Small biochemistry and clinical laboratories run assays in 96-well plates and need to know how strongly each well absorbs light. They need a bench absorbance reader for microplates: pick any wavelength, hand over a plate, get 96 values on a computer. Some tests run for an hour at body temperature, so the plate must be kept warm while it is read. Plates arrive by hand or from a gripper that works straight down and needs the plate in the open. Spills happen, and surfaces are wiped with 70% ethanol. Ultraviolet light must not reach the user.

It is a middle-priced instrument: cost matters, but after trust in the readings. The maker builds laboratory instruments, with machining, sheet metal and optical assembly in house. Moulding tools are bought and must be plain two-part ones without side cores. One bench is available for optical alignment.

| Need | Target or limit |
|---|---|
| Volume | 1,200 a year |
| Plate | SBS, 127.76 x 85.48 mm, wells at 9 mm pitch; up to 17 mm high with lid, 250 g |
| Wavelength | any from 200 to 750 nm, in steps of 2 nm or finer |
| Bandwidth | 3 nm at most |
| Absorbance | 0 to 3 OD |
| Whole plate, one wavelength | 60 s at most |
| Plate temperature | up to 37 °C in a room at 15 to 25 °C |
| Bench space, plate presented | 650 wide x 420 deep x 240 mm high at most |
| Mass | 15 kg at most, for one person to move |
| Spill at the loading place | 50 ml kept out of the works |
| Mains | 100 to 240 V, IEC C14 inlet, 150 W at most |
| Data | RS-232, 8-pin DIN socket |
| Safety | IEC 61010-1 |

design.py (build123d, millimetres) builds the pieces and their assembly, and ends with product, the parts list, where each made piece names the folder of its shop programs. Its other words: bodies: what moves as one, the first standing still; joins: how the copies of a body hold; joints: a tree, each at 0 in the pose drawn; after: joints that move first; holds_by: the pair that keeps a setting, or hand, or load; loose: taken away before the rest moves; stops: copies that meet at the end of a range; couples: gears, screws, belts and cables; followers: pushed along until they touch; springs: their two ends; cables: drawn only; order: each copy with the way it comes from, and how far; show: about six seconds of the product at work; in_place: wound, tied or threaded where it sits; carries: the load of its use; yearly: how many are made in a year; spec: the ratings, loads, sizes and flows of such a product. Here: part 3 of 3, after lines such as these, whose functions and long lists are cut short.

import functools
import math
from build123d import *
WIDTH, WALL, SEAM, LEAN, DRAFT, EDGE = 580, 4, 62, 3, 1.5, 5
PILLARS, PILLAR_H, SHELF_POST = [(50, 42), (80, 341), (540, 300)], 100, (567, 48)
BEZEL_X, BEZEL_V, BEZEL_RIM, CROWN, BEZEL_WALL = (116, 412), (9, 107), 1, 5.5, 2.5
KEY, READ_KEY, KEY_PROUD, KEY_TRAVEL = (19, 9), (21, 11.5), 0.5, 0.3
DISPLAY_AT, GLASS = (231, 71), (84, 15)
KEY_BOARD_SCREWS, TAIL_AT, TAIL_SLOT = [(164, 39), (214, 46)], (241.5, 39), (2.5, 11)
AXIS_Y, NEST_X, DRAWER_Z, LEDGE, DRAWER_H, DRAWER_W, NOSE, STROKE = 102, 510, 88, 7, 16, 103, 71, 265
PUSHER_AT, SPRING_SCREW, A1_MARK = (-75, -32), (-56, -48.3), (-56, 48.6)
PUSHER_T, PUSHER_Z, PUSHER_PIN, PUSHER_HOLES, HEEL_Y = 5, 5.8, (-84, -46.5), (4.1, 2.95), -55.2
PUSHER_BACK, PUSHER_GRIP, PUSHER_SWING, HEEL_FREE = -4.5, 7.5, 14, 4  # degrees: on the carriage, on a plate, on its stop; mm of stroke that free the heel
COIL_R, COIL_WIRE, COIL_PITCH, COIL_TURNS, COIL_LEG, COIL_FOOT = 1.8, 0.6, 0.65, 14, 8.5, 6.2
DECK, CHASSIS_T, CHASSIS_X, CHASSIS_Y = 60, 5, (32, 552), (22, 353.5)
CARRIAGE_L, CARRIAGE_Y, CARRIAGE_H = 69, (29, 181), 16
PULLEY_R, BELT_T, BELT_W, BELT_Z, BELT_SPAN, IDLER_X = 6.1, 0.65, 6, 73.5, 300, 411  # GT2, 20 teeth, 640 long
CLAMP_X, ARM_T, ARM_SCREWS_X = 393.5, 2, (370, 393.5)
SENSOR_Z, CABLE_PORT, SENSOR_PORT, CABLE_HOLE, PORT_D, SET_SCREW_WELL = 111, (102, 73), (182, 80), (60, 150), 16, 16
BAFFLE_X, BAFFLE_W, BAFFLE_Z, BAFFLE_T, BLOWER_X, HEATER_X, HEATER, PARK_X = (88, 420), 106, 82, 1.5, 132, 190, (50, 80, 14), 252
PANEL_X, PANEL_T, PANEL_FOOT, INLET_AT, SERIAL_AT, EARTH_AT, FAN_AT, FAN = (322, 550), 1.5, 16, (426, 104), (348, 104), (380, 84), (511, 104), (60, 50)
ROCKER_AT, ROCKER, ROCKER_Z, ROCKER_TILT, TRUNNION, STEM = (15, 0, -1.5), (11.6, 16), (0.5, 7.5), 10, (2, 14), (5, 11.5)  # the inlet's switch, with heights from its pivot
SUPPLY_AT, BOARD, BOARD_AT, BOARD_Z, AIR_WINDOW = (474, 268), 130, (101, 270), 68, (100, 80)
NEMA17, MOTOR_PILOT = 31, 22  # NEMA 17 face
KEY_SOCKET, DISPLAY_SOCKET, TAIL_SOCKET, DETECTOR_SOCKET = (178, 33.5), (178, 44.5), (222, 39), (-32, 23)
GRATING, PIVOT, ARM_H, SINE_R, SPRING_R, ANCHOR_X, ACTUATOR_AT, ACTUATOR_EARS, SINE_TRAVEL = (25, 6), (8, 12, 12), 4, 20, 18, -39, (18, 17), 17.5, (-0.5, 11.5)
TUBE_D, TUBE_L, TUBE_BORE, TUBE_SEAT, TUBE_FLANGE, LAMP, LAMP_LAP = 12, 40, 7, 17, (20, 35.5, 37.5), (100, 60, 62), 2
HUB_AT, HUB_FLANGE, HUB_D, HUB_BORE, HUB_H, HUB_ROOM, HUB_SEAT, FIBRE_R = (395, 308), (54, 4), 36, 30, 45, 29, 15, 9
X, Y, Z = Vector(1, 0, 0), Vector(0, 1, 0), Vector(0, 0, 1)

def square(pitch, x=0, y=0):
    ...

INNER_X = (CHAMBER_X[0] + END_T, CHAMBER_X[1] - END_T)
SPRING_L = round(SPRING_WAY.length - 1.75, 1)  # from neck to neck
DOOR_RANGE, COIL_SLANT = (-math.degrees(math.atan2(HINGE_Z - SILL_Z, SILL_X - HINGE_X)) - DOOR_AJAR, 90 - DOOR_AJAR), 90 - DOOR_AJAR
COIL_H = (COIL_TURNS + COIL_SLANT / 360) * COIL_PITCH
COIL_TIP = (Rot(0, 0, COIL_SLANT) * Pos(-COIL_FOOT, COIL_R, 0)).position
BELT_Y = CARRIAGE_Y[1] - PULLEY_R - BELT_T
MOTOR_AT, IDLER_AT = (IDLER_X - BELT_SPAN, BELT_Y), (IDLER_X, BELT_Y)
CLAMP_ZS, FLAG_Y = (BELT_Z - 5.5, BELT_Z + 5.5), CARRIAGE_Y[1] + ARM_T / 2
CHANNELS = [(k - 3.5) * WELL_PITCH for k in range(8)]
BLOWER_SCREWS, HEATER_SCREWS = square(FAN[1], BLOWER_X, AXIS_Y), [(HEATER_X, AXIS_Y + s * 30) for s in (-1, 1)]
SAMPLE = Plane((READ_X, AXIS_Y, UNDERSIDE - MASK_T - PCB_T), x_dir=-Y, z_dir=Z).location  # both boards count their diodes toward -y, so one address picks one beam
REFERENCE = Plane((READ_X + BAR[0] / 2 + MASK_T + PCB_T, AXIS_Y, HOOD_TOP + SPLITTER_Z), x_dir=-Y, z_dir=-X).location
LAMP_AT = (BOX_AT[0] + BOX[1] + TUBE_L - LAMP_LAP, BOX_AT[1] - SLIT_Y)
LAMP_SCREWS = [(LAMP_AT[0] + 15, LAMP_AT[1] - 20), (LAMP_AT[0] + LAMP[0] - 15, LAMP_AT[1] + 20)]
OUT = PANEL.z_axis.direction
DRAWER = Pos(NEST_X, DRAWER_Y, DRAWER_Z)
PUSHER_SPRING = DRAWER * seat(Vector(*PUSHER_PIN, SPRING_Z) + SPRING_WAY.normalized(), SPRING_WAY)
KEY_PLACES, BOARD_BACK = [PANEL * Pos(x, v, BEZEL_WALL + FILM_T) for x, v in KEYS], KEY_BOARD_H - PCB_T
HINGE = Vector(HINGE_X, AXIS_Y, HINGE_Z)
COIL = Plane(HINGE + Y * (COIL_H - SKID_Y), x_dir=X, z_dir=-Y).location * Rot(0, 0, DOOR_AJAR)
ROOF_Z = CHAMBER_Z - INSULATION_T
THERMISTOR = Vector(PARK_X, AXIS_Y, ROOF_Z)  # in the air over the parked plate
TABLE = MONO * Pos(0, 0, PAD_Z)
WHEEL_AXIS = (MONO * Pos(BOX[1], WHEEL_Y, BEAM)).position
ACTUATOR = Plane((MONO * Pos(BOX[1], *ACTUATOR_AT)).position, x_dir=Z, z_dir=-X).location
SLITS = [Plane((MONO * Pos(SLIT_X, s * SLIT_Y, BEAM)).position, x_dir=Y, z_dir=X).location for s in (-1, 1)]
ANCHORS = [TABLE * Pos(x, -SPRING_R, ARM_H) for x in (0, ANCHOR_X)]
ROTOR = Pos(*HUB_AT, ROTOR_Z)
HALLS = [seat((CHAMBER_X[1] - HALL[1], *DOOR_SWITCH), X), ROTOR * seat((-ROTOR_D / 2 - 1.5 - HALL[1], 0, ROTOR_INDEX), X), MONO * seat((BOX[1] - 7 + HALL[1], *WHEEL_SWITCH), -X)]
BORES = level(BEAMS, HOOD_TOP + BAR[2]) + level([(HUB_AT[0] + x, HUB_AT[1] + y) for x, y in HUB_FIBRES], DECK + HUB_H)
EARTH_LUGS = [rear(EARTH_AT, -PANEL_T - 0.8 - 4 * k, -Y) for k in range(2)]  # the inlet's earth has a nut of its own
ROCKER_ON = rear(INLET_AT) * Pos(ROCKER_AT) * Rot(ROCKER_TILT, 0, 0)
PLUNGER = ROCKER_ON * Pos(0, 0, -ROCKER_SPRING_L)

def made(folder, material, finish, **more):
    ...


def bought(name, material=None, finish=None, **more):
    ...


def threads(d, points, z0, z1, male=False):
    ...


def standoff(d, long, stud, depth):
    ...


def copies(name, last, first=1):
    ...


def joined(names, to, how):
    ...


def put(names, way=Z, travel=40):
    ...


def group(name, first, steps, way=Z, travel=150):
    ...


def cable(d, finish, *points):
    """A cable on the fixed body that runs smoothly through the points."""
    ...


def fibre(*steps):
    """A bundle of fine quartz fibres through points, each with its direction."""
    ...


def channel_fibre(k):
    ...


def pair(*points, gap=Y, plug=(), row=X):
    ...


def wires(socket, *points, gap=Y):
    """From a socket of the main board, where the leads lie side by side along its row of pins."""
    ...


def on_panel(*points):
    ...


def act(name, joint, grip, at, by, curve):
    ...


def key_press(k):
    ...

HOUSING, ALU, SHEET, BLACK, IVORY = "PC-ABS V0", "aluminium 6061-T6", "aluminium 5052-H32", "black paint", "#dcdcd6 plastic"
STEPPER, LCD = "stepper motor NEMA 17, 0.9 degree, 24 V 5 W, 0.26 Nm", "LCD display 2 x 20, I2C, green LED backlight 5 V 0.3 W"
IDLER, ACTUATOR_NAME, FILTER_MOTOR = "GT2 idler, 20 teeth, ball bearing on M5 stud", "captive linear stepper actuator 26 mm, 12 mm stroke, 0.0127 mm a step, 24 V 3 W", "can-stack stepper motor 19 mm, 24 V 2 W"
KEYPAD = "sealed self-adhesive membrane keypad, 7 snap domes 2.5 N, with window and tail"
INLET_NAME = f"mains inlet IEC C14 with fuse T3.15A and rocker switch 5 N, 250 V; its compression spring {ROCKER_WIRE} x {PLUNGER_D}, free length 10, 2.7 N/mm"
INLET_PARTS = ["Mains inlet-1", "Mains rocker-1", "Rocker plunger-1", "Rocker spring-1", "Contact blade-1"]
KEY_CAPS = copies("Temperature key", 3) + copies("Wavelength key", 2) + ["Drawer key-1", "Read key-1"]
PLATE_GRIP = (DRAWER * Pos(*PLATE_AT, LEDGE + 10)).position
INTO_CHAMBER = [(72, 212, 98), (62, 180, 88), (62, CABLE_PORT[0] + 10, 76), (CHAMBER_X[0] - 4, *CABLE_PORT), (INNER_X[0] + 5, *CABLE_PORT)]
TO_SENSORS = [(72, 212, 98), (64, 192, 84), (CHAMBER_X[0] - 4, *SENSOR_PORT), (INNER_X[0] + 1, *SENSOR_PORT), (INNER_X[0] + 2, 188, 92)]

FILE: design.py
UNDER_ROOF = [*TO_SENSORS, (96, 191, 108), (115, 191, ROOF_Z - 2), (220, 189, ROOF_Z - 2)]
UNDER_CHASSIS = [(*CABLE_HOLE, 85), (*CABLE_HOLE, DECK), (*CABLE_HOLE, 42)]
MAINS = [Vector(INLET_AT[0] + x, CHASSIS_Y[1] - 20, INLET_AT[1]) for x in (18, 10, -15)]
TERMINALS = [Vector(SUPPLY_AT[0] - 6, SUPPLY_AT[1] + 64.5, z) for z in (122, 130, 138, 148)]  # live, neutral, earth, 24 V
EARTHS = [place.position + Vector(0, -0.4, 4) for place in EARTH_LUGS]
FEED = (SLITS[1] * Pos(0, 0, 16)).position, BORES[-1].position

product = {
    "name": "Absorbance microplate reader",
    "yearly": 1200,
    "pieces": {
        "Base": made("base", HOUSING, IVORY),
        "Cover": made("cover", HOUSING, IVORY),
        "Bezel": made("bezel", HOUSING, IVORY),
        "Key board": made("key_board", "FR4", "green plastic"),
        "Main board": made("main_board", "FR4", "green plastic"),
        "Detector board": made("detector_board", "FR4", "black plastic"),
        "Detector mask": made("detector_mask", "PET", "black plastic"),
        "Door frame": made("door_frame", "ABS", "black plastic"),
        "Door": made("door", "ABS", "black plastic"),
        "Door pin": made("door_pin", "stainless steel 304", "stainless steel"),
        "Door spring": made("door_spring", "stainless spring steel 301", "stainless steel", flexible=True),
        "Drawer": made("drawer", ALU, "black anodised"),
        "Plate pusher": made("plate_pusher", "acetal (POM)", "white plastic"),
        "Pusher spring": made("pusher_spring", "stainless steel 304", "stainless steel"),
        "Chassis": made("chassis", SHEET, "aluminium"),
        "Left wall": made("left_wall", ALU, "black anodised"),
        "Right wall": made("right_wall", ALU, "black anodised"),
        "Carriage": made("carriage", ALU, "black anodised"),
        "Belt arm": made("belt_arm", "stainless steel 304", "stainless steel"),
        "Baffle": made("baffle", SHEET, "black anodised"),
        "Hood": made("hood", SHEET, "black anodised"),
        "Insulation": made("insulation", "foam", "dark grey foam"),  # silicone foam with a silicone adhesive
        "Floor pad": made("floor_pad", "foam", "dark grey foam"),  # the same, good to 200 C beside the heater
        "Rear panel": made("rear_panel", "galvanised steel DX51D", "zinc steel"),
        "Lens bar": made("lens_bar", ALU, "black anodised"),
        "Collector bar": made("collector_bar", "phenolic laminate", "black plastic"),
        "Fibre comb": made("fibre_comb", "stainless steel 304", "stainless steel"),
        "Fibre star": made("fibre_star", "stainless steel 304", "stainless steel"),
        "Distributor": made("distributor", ALU, "black anodised"),
        "Rotor": made("rotor", ALU, "black anodised"),
        "Monochromator box": made("monochromator_box", "aluminium A356", BLACK),
        "Monochromator lid": made("monochromator_lid", SHEET, "black anodised"),
        "Mirror mount": made("mirror_mount", "aluminium 6063-T6", "black anodised"),
        "Grating table": made("grating_table", ALU, "black anodised"),
        "Grating spring": made("grating_spring", "stainless steel 304", "stainless steel"),
        "Filter wheel": made("filter_wheel", ALU, "black anodised"),
        "Slit": made("slit", "stainless steel 304", "stainless steel"),
        "Lamp tube": made("lamp_tube", ALU, "black anodised"),
        "Microplate": bought("96-well microplate, flat bottom", "PS", "clear", grams=65, prop=True),
        "Display": bought(LCD, "steel", BLACK, grams=45),
        "Display backlight": bought(LCD, "glass", "#c3e65a plastic", grams=6),
        **{name: bought(KEYPAD, "PET", finish) for name, finish in {
            "Keypad film": "#1e1e50 plastic", "Keypad window": "clear", "Temperature key": "#e58a3c plastic", "Wavelength key": "#ecd27a plastic", "Drawer key": "#1e1e50 plastic", "Read key": "#f2f0c0 plastic"}.items()},
        "Stepper motor": bought(STEPPER, "steel", BLACK, grams=240, threads=threads(3, square(NEMA17), 0, -4.5)),
        "Stepper shaft": bought(STEPPER, "steel"),
        "Grating actuator": bought(ACTUATOR_NAME, "steel", grams=50),
        "Actuator rod": bought(ACTUATOR_NAME, "stainless steel"),
        "Filter motor": bought(FILTER_MOTOR, "steel", grams=25),
        "Filter shaft": bought(FILTER_MOTOR, "stainless steel"),
        "Pulley": bought("GT2 pulley, 20 teeth, bore 5", "aluminium", threads=[{"male": False, "d": 3, "pitch": 0.5, "from": [8, 0, -7.5], "to": [2.5, 0, -7.5]}]),
        "Idler": bought(IDLER, "aluminium"),
        "Idler stud": bought(IDLER, "steel", threads=threads(5, [(0, 0)], 0, -5, True)),
        "Belt": bought("toothed belt GT2 640 x 6", "rubber", "black rubber"),
        "Belt clamp": bought("GT2 toothed clamp plate, 2 x M3", "aluminium", threads=threads(3, [(0, z - BELT_Z) for z in CLAMP_ZS], 0, 4)),
        "Rail": bought("linear shaft 8 h6 x 350, hardened and ground", "stainless steel"),
        "Carriage bush": bought("polymer plain bush 8 E10 x 10 x 10", "acetal (POM)", "grey plastic"),
        "Table bush": bought("sintered bronze bush 8 x 12 x 12", "bronze"),
        "Pivot screw": bought("shoulder screw 8 x 12, M6", "steel", threads=threads(6, [(0, 0)], 0, 11, True)),
        "Pusher screw": bought("shoulder screw 4 x 6, M3", "stainless steel", threads=threads(3, [(0, 0)], 0, 4, True)),
        "Spring screw": bought("spring anchor screw M2.5 x 16, pan head, with neck", "stainless steel", threads=threads(2.5, [(0, 0)], 0, -10.7, True)),
        "Pusher pin": bought("grooved pin with neck DIN 1469 3 x 10", "stainless steel"),
        "Hall switch": bought("Hall switch 4 x 12, open collector, 5 V", "PC", "black plastic"),
        "Spring anchor": bought("spring anchor M3", "stainless steel", threads=threads(3, [(0, 0)], 0, -4, True)),
        "Home sensor": bought("slotted photo-interrupter 5 mm, 5 V", "PC", "black plastic"),
        "Heater": bought("finned air heater 24 V 50 W with thermal cut-out 90 C", "aluminium", threads=threads(3, [(0, y - AXIS_Y) for _, y in HEATER_SCREWS], 0, -4)),
        "Thermistor": bought("NTC thermistor 10 k, surface type", "epoxy", "black plastic"),
        "Chamber fan": bought("fan 60 x 10, 24 V 2 W", "PBT-GF30", "black plastic", grams=30),
        "Cooling fan": bought("fan 60 x 15, 24 V 2 W", "PBT-GF30", "black plastic", grams=45),
        "Fan filter": bought("filter guard 60 mm", "ABS", "black plastic"),
        "Flash lamp": bought("xenon flash lamp module, quartz window, 24 V 20 W", "aluminium", BLACK, grams=560, threads=threads(3, LAMP_SCREWS, 0, 6)),
        "Power supply": bought("enclosed power supply 90-264 V to 24 V 100 W", "aluminium", grams=350, threads=threads(3, [(0, -38.5), (0, 38.5)], 0, 5)),
        "Mains inlet": bought(INLET_NAME, "PA6", "black plastic", grams=35),
        "Mains rocker": bought(INLET_NAME, "PA6", "black plastic"),
        "Rocker plunger": bought(INLET_NAME, "PA6", "white plastic"),
        "Rocker spring": bought(INLET_NAME, "stainless steel"),
        "Contact blade": bought(INLET_NAME, "brass"),
        "Serial socket": bought("DIN socket, 8 pins, RS-232", "steel", "nickel", grams=10),
        "Earth washer": bought("serrated lock washer DIN 6798 M4", "steel", "zinc steel"),
        **dict.fromkeys(("Bezel washer", "Mount washer"), bought("large washer 3.2 x 9 x 0.8", "steel", "zinc steel")),
        "Earth lug": bought("ring terminal M4", "copper", "tin"),
        "Cable bush": bought("split push-in cable bush 16", "PA6", "black plastic"),
        "Mirror": bought("concave mirror 25, f 100, UV aluminium", "glass", "chrome"),
        "Grating": bought("replica grating 25 x 25 x 6, 1200 lines/mm", "glass", "chrome"),
        "Order filter": bought("order-sorting filter 8 x 2", "glass", "clear"),
        "Condenser lens": bought("fused silica lens 10, f 15", "glass", "clear"),
        "Channel lens": bought("fused silica lens 5, f 7.5", "glass", "clear"),
        "Collector lens": bought("fused silica lens 8, f 12", "glass", "clear"),
        "Beam splitter": bought("fused silica beam splitter bar 6 x 6 x 68", "glass", "clear"),
        "Prism": bought("fused silica right-angle prism 10 x 10 x 6, aluminised legs", "glass", "clear"),
        "Chamber window": bought("fused silica window 22 x 100 x 1", "glass", "clear"),
        "Fibre ferrule": bought("ferrule 6 of a quartz fibre bundle, 0.5 mm core", "stainless steel"),
        "Feed ferrule": bought("ferrule 10 of a quartz fibre bundle, 0.5 mm core", "stainless steel"),
        "Pillar": standoff(4, PILLAR_H, 7, 12),
        "Baffle standoff": standoff(3, BAFFLE_Z - DECK, 5, 6),
        "Board standoff": standoff(3, BOARD_Z - DECK, 5, 6),
        "Foot": bought("FOOT 20x3", "rubber", "light grey rubber"),
        **{name: bought(size) for size, names in {
            "INSERT M4x8": ["Insert"], "CLINCH M3": ["Clinch nut"], "STUD M4x12": ["Earth stud"], "ISO4032 M4": ["Earth nut"], "ISO10511 M3": ["Lock nut"], "ISO7089 M4": ["Tower washer", "Pusher washer"],
            "ISO2338 4x16": ["Sine pin"], "ISO2338 3x8": ["Dowel"], "MAGNET 3x2": ["Magnet"],
            "ISO4762 M4x16": ["Cover screw"], "ISO4762 M4x12": ["Wall screw"], "ISO4762 M4x10": ["Shelf screw", "Chassis screw"], "ISO4762 M3x12": ["Distributor screw"],
            "ISO4762 M3x10": ["Optics screw", "Mount screw"], "ISO4762 M3x8": ["Motor screw", "Sensor screw", "Supply screw", "Socket screw"], "ISO4762 M3x6": ["Arm screw", "Ear screw", "Panel screw"],
            "ISO7380 M3x6": ["Fibre screw", "Baffle screw", "Hood screw", "Bar screw", "Lid screw", "Board screw", "Heater screw"], "ISO7380 M3x8": ["Detector screw"],
            "ISO7380 M3x16": ["Chamber fan screw", "Collector screw"],
            "ISO10642 M3x10": ["Frame screw"], "ISO10642 M3x30": ["Drawer screw"], "TAPPING 2.9x9.5": ["Bezel screw", "Key board screw"], "TAPPING 4.8x13": ["Fan screw"],
            "ISO4026 M4x6": ["Rail set screw"], "ISO4026 M3x8": ["Jack screw"], "ISO4026 M3x5": ["Hub set screw"], "ISO4026 M3x4": ["Wheel set screw"]}.items() for name in names},
    },
    "bodies": {
        "frame": ["Base-1"],
        "drawer": ["Drawer-1", "Carriage-1", "Belt arm-1", "Belt clamp-1", *copies("Carriage bush", 4), *copies("Arm screw", 4), *copies("Drawer screw", 2), "Pusher screw-1", "Pusher washer-1", "Spring screw-1"],
        "pusher": ["Plate pusher-1", "Pusher pin-1"],
        "plate": ["Microplate-1"],
        "door": ["Door-1", "Magnet-1"],
        "pulley": ["Pulley-1", "Stepper shaft-1", "Hub set screw-1"],
        "idler": ["Idler-1"],
        "rotor": ["Rotor-1", "Prism-1", "Stepper shaft-2", "Hub set screw-2", "Magnet-2"],
        "wheel": ["Filter wheel-1", "Filter shaft-1", "Wheel set screw-1", "Magnet-3", *copies("Order filter", 3)],
        "rod": ["Actuator rod-1"],
        "grating": ["Grating table-1", "Grating-1", "Pivot screw-1", "Sine pin-1", "Spring anchor-1"],
        "rocker": ["Mains rocker-1"],
        "plunger": ["Rocker plunger-1"],
        **{f"key {k}": [cap] for k, cap in enumerate(KEY_CAPS, 1)},
    },
    # The inserts are heat-set; bushes and the sine pin come oversize and are drawn at their nominal size
    # Set screws, the shoulder screws, the idler's stud and the screws of the drawer and its drive get thread-locker, which is not listed
    # Glass is bonded with silicone, which gives as the metal grows; the splitter by one spot at its middle
    "joins": [
        *joined(copies("Foot", 4), "Base-1", "glue"), *joined(copies("Insert", 4), "Cover-1", "press"), ["Keypad film-1", "Bezel-1", "glue"],
        ["Pusher pin-1", "Plate pusher-1", "press"], *joined(copies("Dowel", 2), "Collector bar-1", "press"), *joined(copies("Dowel", 6, 3), "Right wall-1", "press"), *joined(copies("Dowel", 8, 7), "Lens bar-1", "press"),
        *[[copy, to, "glue"] for copy, to in zip(copies("Magnet", 3) + copies("Hall switch", 3), ("Door-1", "Rotor-1", "Filter wheel-1", "Right wall-1", "Distributor-1", "Monochromator box-1"))],
        *joined(copies("Carriage bush", 4), "Carriage-1", "press"), ["Cable bush-1", "Chassis-1", "press"], *joined(copies("Cable bush", 3, 2), "Left wall-1", "press"),
        *joined(copies("Collector lens", 8), "Collector bar-1", "glue"), ["Chamber window-1", "Baffle-1", "glue"], ["Floor pad-1", "Chassis-1", "glue"],
        *joined(["Thermistor-1", "Chamber window-2"], "Insulation-1", "glue"), ["Insulation-1", "Hood-1", "glue"],
        *joined([*copies("Clinch nut", 2), "Earth stud-1"], "Rear panel-1", "press"),
        *joined(["Beam splitter-1", *copies("Channel lens", 8)], "Lens bar-1", "glue"), *joined(copies("Channel lens", 17, 9), "Distributor-1", "glue"),
        *joined([*copies("Slit", 2), "Lamp tube-1", "Feed ferrule-1"], "Monochromator box-1", "glue"), ["Condenser lens-1", "Lamp tube-1", "glue"], ["Prism-1", "Rotor-1", "glue"],
        *[[f"Mirror-{k}", f"Mirror mount-{k}", "glue"] for k in (1, 2)], *joined(copies("Order filter", 3), "Filter wheel-1", "glue"),
        ["Grating-1", "Grating table-1", "glue"], ["Sine pin-1", "Grating table-1", "press"], ["Table bush-1", "Monochromator box-1", "press"],
    ],

    # The steppers hold drawer, rotor and filter wheel by their current. Rotor and wheel find their zero at their Hall switches; the grating starts from its actuator's inner end and finds the zero order
    "joints": [
        {"name": "drive", "type": "hinge", "on": "frame", "moves": "pulley", "at": [*MOTOR_AT, BELT_Z], "axis": Z, "range": [0, STROKE * 9]},
        {"name": "idler", "type": "hinge", "on": "frame", "moves": "idler", "at": [*IDLER_AT, BELT_Z], "axis": Z},
        {"name": "drawer", "type": "slide", "on": "frame", "moves": "drawer", "at": [CLAMP_X, CARRIAGE_Y[1], BELT_Z], "axis": -X, "range": [0, STROKE]},
        # The pusher's spring swings it onto the plate as soon as its heel has left the door frame
        {"name": "pusher", "type": "hinge", "on": "drawer", "moves": "pusher", "at": (DRAWER * Pos(*PUSHER_AT, PUSHER_Z)).position, "axis": Z, "range": [PUSHER_BACK, PUSHER_SWING], "after": {"drive": 90}},
        {"name": "plate", "type": "slide", "on": "drawer", "moves": "plate", "at": [NEST_X, AXIS_Y, DRAWER_Z + LEDGE], "axis": Z, "range": [0, 130], "loose": True},
        {"name": "door", "type": "hinge", "on": "frame", "moves": "door", "at": HINGE, "axis": -Y, "range": DOOR_RANGE},
        {"name": "channel", "type": "hinge", "on": "frame", "moves": "rotor", "at": ROTOR.position, "axis": Z},
        {"name": "filter", "type": "hinge", "on": "frame", "moves": "wheel", "at": WHEEL_AXIS, "axis": X},
        {"name": "wavelength", "type": "slide", "on": "frame", "moves": "rod", "at": ACTUATOR.position, "axis": -X, "range": SINE_TRAVEL, "holds_by": ["Actuator rod-1", "Grating actuator-1"]},
        {"name": "grating", "type": "hinge", "on": "frame", "moves": "grating", "at": TABLE.position, "axis": Z, "range": [math.degrees(math.asin(s / SINE_R)) for s in SINE_TRAVEL]},
        # The sprung plunger snaps over the blade's crest and holds the rocker on either ledge; it stands switched on
        {"name": "power", "type": "hinge", "on": "frame", "moves": "rocker", "at": ROCKER_ON.position, "axis": X, "range": [-2 * ROCKER_TILT, 0], "holds_by": ["Rocker plunger-1", "Contact blade-1"]},
        {"name": "plunger", "type": "slide", "on": "rocker", "moves": "plunger", "at": PLUNGER.position, "axis": PLUNGER.z_axis.direction, "range": [0, 1]},
        *[{"name": f"key {k}", "type": "slide", "on": "frame", "moves": f"key {k}", "at": place.position, "axis": -OUT, "range": [0, KEY_TRAVEL]} for k, place in enumerate(KEY_PLACES, 1)],
    ],
    "stops": [
        {"joint": "drawer", "at": 0, "between": ["Carriage-1", "Right wall-1"]},
        {"joint": "drawer", "at": STROKE, "between": ["Carriage-1", "Left wall-1"]},
        *[{"joint": "door", "at": at, "between": ["Door-1", other]} for at, other in zip(DOOR_RANGE, ("Cover-1", "Door frame-1"))],
        *[{"joint": "pusher", "at": at, "between": ["Plate pusher-1", other]} for at, other in ((PUSHER_BACK, "Carriage-1"), (PUSHER_SWING, "Drawer-1"))],
        *[{"joint": "power", "at": at, "between": ["Mains rocker-1", "Mains inlet-1"]} for at in (-2 * ROCKER_TILT, 0)],
        *[{"joint": f"key {k}", "at": KEY_TRAVEL, "between": [cap, "Keypad film-1"]} for k, cap in enumerate(KEY_CAPS, 1)],
    ],
    "couples": [
        {"follows": "idler", "drive": "drive", "between": ["Idler-1", "Pulley-1"], "belt": "Belt-1"},
        {"follows": "drawer", "drive": "drive", "ratio": 1 / 9, "between": ["Belt clamp-1", "Pulley-1"], "belt": "Belt-1"},
    ],
    "followers": [
        {"joint": "door", "between": ["Door-1", "Drawer-1"], "toward": 1},
        {"joint": "grating", "between": ["Sine pin-1", "Actuator rod-1"], "toward": -1},
        {"joint": "plunger", "between": ["Rocker plunger-1", "Contact blade-1"], "toward": -1},
    ],
    "springs": [
        {"copy": "Door spring-1", "from": ["frame", (COIL * Pos(COIL_TIP)).position], "to": ["door", (COIL * Pos(COIL_LEG, COIL_R, COIL_H)).position]},
        {"copy": "Pusher spring-1", "from": ["pusher", PUSHER_SPRING.position], "to": ["drawer", (PUSHER_SPRING * Pos(0, 0, SPRING_L)).position]},
        {"copy": "Grating spring-1", "from": ["frame", (ANCHORS[1] * Pos(1, 0, 5.5)).position], "to": ["grating", (ANCHORS[0] * Pos(-1, 0, 5.5)).position]},
        {"copy": "Rocker spring-1", "from": ["plunger", PLUNGER.position], "to": ["rocker", ROCKER_ON.position]},
    ],
    "cables": [
        fibre((FEED[0], X), (FEED[0] + Vector(22, 2, 22), Z), (FEED[1] + Vector(-23, -1, 40), X), (FEED[1] + Z * 17, -Z), (FEED[1], -Z)),
        *[channel_fibre(k) for k in range(len(CHANNELS))],
        *[cable(2.5, colour, a, a - Y * 8, b + Vector(-16, -3, 0), b + Vector(-11, 8, 0), b + Y * 8, b) for colour, a, b in zip(("brown plastic", "blue plastic"), MAINS, TERMINALS)],
        cable(2.5, "green-yellow plastic", EARTHS[0], EARTHS[0] + Vector(0, -12, 8), MAINS[2] - Y * 8, MAINS[2]),
        cable(2.5, "green-yellow plastic", EARTHS[1], EARTHS[1] + Vector(4, -6, 12), (395, 341, 128), TERMINALS[2] + Vector(-14, 10, 0), TERMINALS[2] + Y * 8, TERMINALS[2]),
        *wires("power", (180, 336, 135), (400, 338, 145), TERMINALS[3] + Vector(-14, 10, 0), TERMINALS[3] + Y * 8, TERMINALS[3], gap=Z * 2),
        *wires("lamp", (180, 208, 95), (380, 208, 95), (400, 210, 95), (405, LAMP_AT[1] - LAMP[1] / 2, 95), gap=Z),
        *wires("fan", (175, 300, 140), (470, 300, 164), (525, 320, 160), (FAN_AT[0], 344, FAN_AT[1] + FAN[0] / 2)),
        *wires("serial", (175, 338, 100), (SERIAL_AT[0] - 10, 332, SERIAL_AT[1]), (SERIAL_AT[0], CHASSIS_Y[1] - 14, SERIAL_AT[1]), gap=Z),
        *wires("filter", (180, 290, 135), (325, 275, 133), (342, 268, 110), WHEEL_AXIS + X * 16),
        *wires("grating", (180, 300, 135), (325, 295, 133), (352, 293, 95), ACTUATOR.position + X * 28),
        *wires("drawer", *UNDER_CHASSIS, (MOTOR_AT[0] - 21, BELT_Y, 35)),
        *wires("distributor", *UNDER_CHASSIS, (110, 230, 35), (HUB_AT[0] - 21, HUB_AT[1], 35)),
        *wires("sample", *UNDER_CHASSIS, (100, 138, 40), (305, 134, 40), (SAMPLE * Pos(*DETECTOR_SOCKET)).position),
        *wires("rotor", (180, 310, 135), (325, 318, 133), (350, 318, 95), HALLS[1].position - X * 10, HALLS[1].position),
        *wires("wheel", (180, 260, 135), (320, 255, 134), HALLS[2].position + Vector(10, 0, 6), HALLS[2].position),
        *wires("home", *TO_SENSORS, (INNER_X[0] + 2, FLAG_Y + 4, SENSOR_Z - 3)),
        *wires("thermistor", *UNDER_ROOF, (PARK_X - 5, 160, ROOF_Z - 2), THERMISTOR + Vector(0, 2, -1), gap=X),
        *wires("door", *UNDER_ROOF, (380, 180, ROOF_Z - 2), HALLS[0].position + Vector(-9, 1, -2.5), HALLS[0].position),
        *wires("blower", *INTO_CHAMBER, (BLOWER_X - FAN[0] / 2, AXIS_Y, BAFFLE_Z - 5)),
        *wires("heater", *INTO_CHAMBER, (95, 120, 72), (101, 136, 72), (135, 138, 74), (HEATER_X - HEATER[0] / 2, 138, BAFFLE_Z - 2)),
        *wires("reference", (150, 200, 145), (290, 168, 140), (322, 152, 150), (322, 136, 159), (REFERENCE * Pos(*DETECTOR_SOCKET)).position, gap=Z),
        *wires("keys", (140, 200, 150), (260, 170, 140), (250, 110, 140), (170, 80, 145), *on_panel((*KEY_SOCKET, -28), (*KEY_SOCKET, BOARD_BACK))),  # slack to lift the cover
        *pair(*on_panel((*DISPLAY_SOCKET, BOARD_BACK), (*DISPLAY_SOCKET, -24), (185, DISPLAY_AT[1], -24), (185, DISPLAY_AT[1], BOARD_BACK)), gap=X),
        *pair(*on_panel((*TAIL_AT, BEZEL_WALL), (*TAIL_AT, -8), (233, TAIL_AT[1], -15), (*TAIL_SOCKET, BOARD_BACK))),  # the keypad's flat tail
    ],
    "order": [
        {"put": ["Base-1"]}, put(copies("Foot", 4), -Z),
        *group("works", "Chassis-1", [
            put(["Cable bush-1", *copies("Baffle standoff", 4), *copies("Board standoff", 4)]),
            put(["Stepper motor-1", "Stepper shaft-1"], -Z), put(copies("Motor screw", 4)), put("Pulley-1"), put("Hub set screw-1", X, 10), put(["Idler stud-1", "Idler-1"]),
            {"put": ["Belt-1"], "in_place": "wound"},  # the endless belt is laid over both wheels while the motor is slid in
            put("Floor pad-1"), *group("collector", "Collector bar-1", [put(copies("Dowel", 2), -Z), put(copies("Collector lens", 8))]),
            put("Detector mask-1", -Z), put("Detector board-1", -Z), put(copies("Collector screw", 2), -Z),
            *group("heating", "Baffle-1", [
                put(["Heater-1", "Chamber fan-1"], -Z), put(copies("Heater screw", 2) + copies("Chamber fan screw", 4)), put(copies("Lock nut", 4), -Z), put("Chamber window-1")]),
            put(copies("Baffle screw", 4)),
            *group("slide", "Left wall-1", [
                put(copies("Cable bush", 3, 2), -X), put("Home sensor-1", X), put("Sensor screw-1", X), put(copies("Rail", 2), X), put(copies("Rail set screw", 2)),
                *group("carriage", "Carriage-1", [
                    put(copies("Carriage bush", 2), -X), put(copies("Carriage bush", 4, 3), X), put("Belt arm-1", Y), put(copies("Arm screw", 2), Y)], X),
                *group("gate", "Right wall-1", [put(copies("Dowel", 4, 3), -Z), put(copies("Dowel", 6, 5)), put("Hall switch-1", -X)], X)]),
            put(copies("Wall screw", 4), -Z), {"put": ["Belt clamp-1"], "path": [Y * -2, X * -60, Z * 70]}, put(copies("Arm screw", 4, 3), Y),
            *group("roof", "Hood-1", [
                *group("read head", "Lens bar-1", [
                    put(copies("Dowel", 8, 7), -Z), put("Beam splitter-1", X), put(copies("Channel lens", 8)), put("Detector mask-2", X), put("Detector board-2", X), put(copies("Detector screw", 2), X)]),
                put(copies("Bar screw", 2), -Z, 80), put("Insulation-1", -Z, 80), put(["Chamber window-2", "Thermistor-1"], -Z, 80)]),
            put(copies("Hood screw", 4)),
            put(["Stepper motor-2", "Stepper shaft-2"], -Z), *group("rotor", "Rotor-1", [put("Prism-1"), put("Magnet-2", -X)]), put("Hub set screw-2", X, 15),
            *group("distributor", "Distributor-1", [put(copies("Channel lens", 17, 9)), put("Hall switch-2", -X)]), put(copies("Distributor screw", 4)),
            put(copies("Fibre ferrule", 17)), put("Fibre comb-1"), put("Fibre star-1"), put(copies("Fibre screw", 4)),
            *group("monochromator", "Monochromator box-1", [
                put("Table bush-1", -Z), put([*copies("Slit", 2), "Hall switch-3"], X), put(["Lamp tube-1", "Feed ferrule-1"], X), put("Condenser lens-1", X),
                {"put": ["Filter motor-1", "Filter shaft-1"], "path": [X * 19, Z * 70]},
                {"group": "wheel", "steps": [{"put": ["Filter wheel-1"]}, put([*copies("Order filter", 3), "Magnet-3"], X)]}, {"put": ["@wheel"], "path": [X * -12, Z * 70]}, put("Wheel set screw-1", -Y, 8),
                *group("table", "Grating table-1", [put(["Sine pin-1", "Spring anchor-1", "Grating-1"])]), put("Pivot screw-1", -Z), put("Spring anchor-2", Z, 80), put("Grating spring-1", Z, 70),
                put(["Grating actuator-1", "Actuator rod-1"], X, 60), put(copies("Ear screw", 4), X, 50),
                *[step for k in (1, 2) for step in group(f"mirror {k}", f"Mirror mount-{k}", [put([f"Mirror-{k}", f"Jack screw-{k}"])])],
                put(copies("Mount washer", 2), Z, 70), put(copies("Mount screw", 2), Z, 70), put("Monochromator lid-1"), put(copies("Lid screw", 4))]),
            {"put": ["Flash lamp-1"], "path": [X * 4, Z * 100]}, put(copies("Optics screw", 6), -Z),
            *group("rear", "Rear panel-1", [
                put(copies("Clinch nut", 2), -Y), put("Earth stud-1", Y), put("Earth washer-1", -Y), *[put(f"Earth {name}-{k}", -Y) for k in (1, 2) for name in ("lug", "nut")], put("Cooling fan-1", -Y),
                put(INLET_PARTS, Y), put(["Serial socket-1", "Fan filter-1"], Y), put(copies("Socket screw", 4) + copies("Fan screw", 4), Y), put(copies("Lock nut", 6, 5), -Y)]),
            put(copies("Panel screw", 3), Z, 100), put("Power supply-1", Z, 120), put(copies("Supply screw", 2), -Z), put("Main board-1", Z, 100), put(copies("Board screw", 4), Z, 100)]),
        put(copies("Tower washer", 4), -Z, 70), put(copies("Chassis screw", 4), -Z, 70),
        {"group": "top", "steps": [
            {"put": ["Cover-1"]}, put(copies("Insert", 4), -Z, 120), put(copies("Pillar", 3), -Z, 120),
            *group("panel", "Bezel-1", [
                put(["Keypad film-1", "Keypad window-1", *KEY_CAPS], OUT), put(["Display-1", "Display backlight-1"], -OUT), put("Key board-1", -OUT), put(copies("Key board screw", 6), -OUT)], OUT),
            put(copies("Bezel washer", 2), -OUT), put(copies("Bezel screw", 2), -OUT)]},
        {"group": "flap", "steps": [{"put": ["Door frame-1"]}, *group("sprung door", "Door-1", [put("Magnet-1"), put("Door spring-1", -X)], X), put("Door pin-1", -Y, 140)]},
        put(["@flap", "@top"], Z, 170),
        put(copies("Tower washer", 8, 5), -Z, 80), put(copies("Cover screw", 3) + ["Shelf screw-1"], -Z, 80), put(copies("Frame screw", 2), X, 160),
        {"group": "nest", "steps": [
            {"put": ["Drawer-1"]}, put("Spring screw-1"), *group("pusher", "Plate pusher-1", [put("Pusher pin-1", -Z)], -Z), put("Pusher washer-1", -Z), put("Pusher screw-1", -Z), put("Pusher spring-1", -Z)]},
        {"put": ["@nest"], "path": [Y * 3.5, X * 170]},
        {"put": copies("Drawer screw", 2), "path": [X * 35, Z * 60]}, put("Microplate-1", Z, 110),
    ],
    "show": [
        {"move": {"key 7": KEY_TRAVEL}, "seconds": 0.3},
        {"move": {"key 7": 0, "drive": HEEL_FREE * 9, "pusher": PUSHER_GRIP}, "seconds": 0.3},
        {"move": {"drive": 160 * 9}, "seconds": 1.4},
        {"light": True, "seconds": 0.3},
        {"move": {"wavelength": 7, "filter": 90}, "seconds": 0.6},
        {"move": {"drive": 260 * 9, "channel": 1440}, "seconds": 1.4, "steady": True},
        {"move": {"drive": HEEL_FREE * 9}, "seconds": 1.8},
        {"move": {"drive": 0, "pusher": 0}, "seconds": 0.3},
    ],
    "carries": [{"on": ["Drawer-1"], "newtons": 3}],
    "spec": {
        "size": [WIDTH, None, None], "volts": 230, "watts": 105, "hot": {"Heater-1": 75},
        "mates": [["Drawer-1", "SBS nest"], ["Microplate-1", "SBS plate"], ["Microplate-1", "wells 96"], ["Lens bar-1", "pitch 9"]],
        "wetted": ["Microplate-1"], "meets": ["water"], "range_c": [10, 45],
        "work": [{"drive": "drive", "by": "motor", "out": "drawer", "travel": STROKE, "newtons": 10, "rated": 260}],
        "acts": [
            act("switch on", "power", "Mains rocker-1", (ROCKER_ON * Pos(0, 0.5 - ROCKER[1] / 2, ROCKER_Z[1])).position, ["Rocker spring-1", ["Rocker plunger-1", "Contact blade-1"]],
                [[-20, 0], [-19.5, 5], [-13, 4.1], [-10, 1], [-7, -1.6], [-0.5, -2.2], [0, 2]]),
            key_press(6),
            act("plate in nest", "plate", "Microplate-1", PLATE_GRIP, [], [[130, -0.6], [0, -0.6]]),
            key_press(4), key_press(1), key_press(7),
            act("lift", "plate", "Microplate-1", PLATE_GRIP, [], [[0, 0.6], [130, 0.6]]),
        ],
    },
}
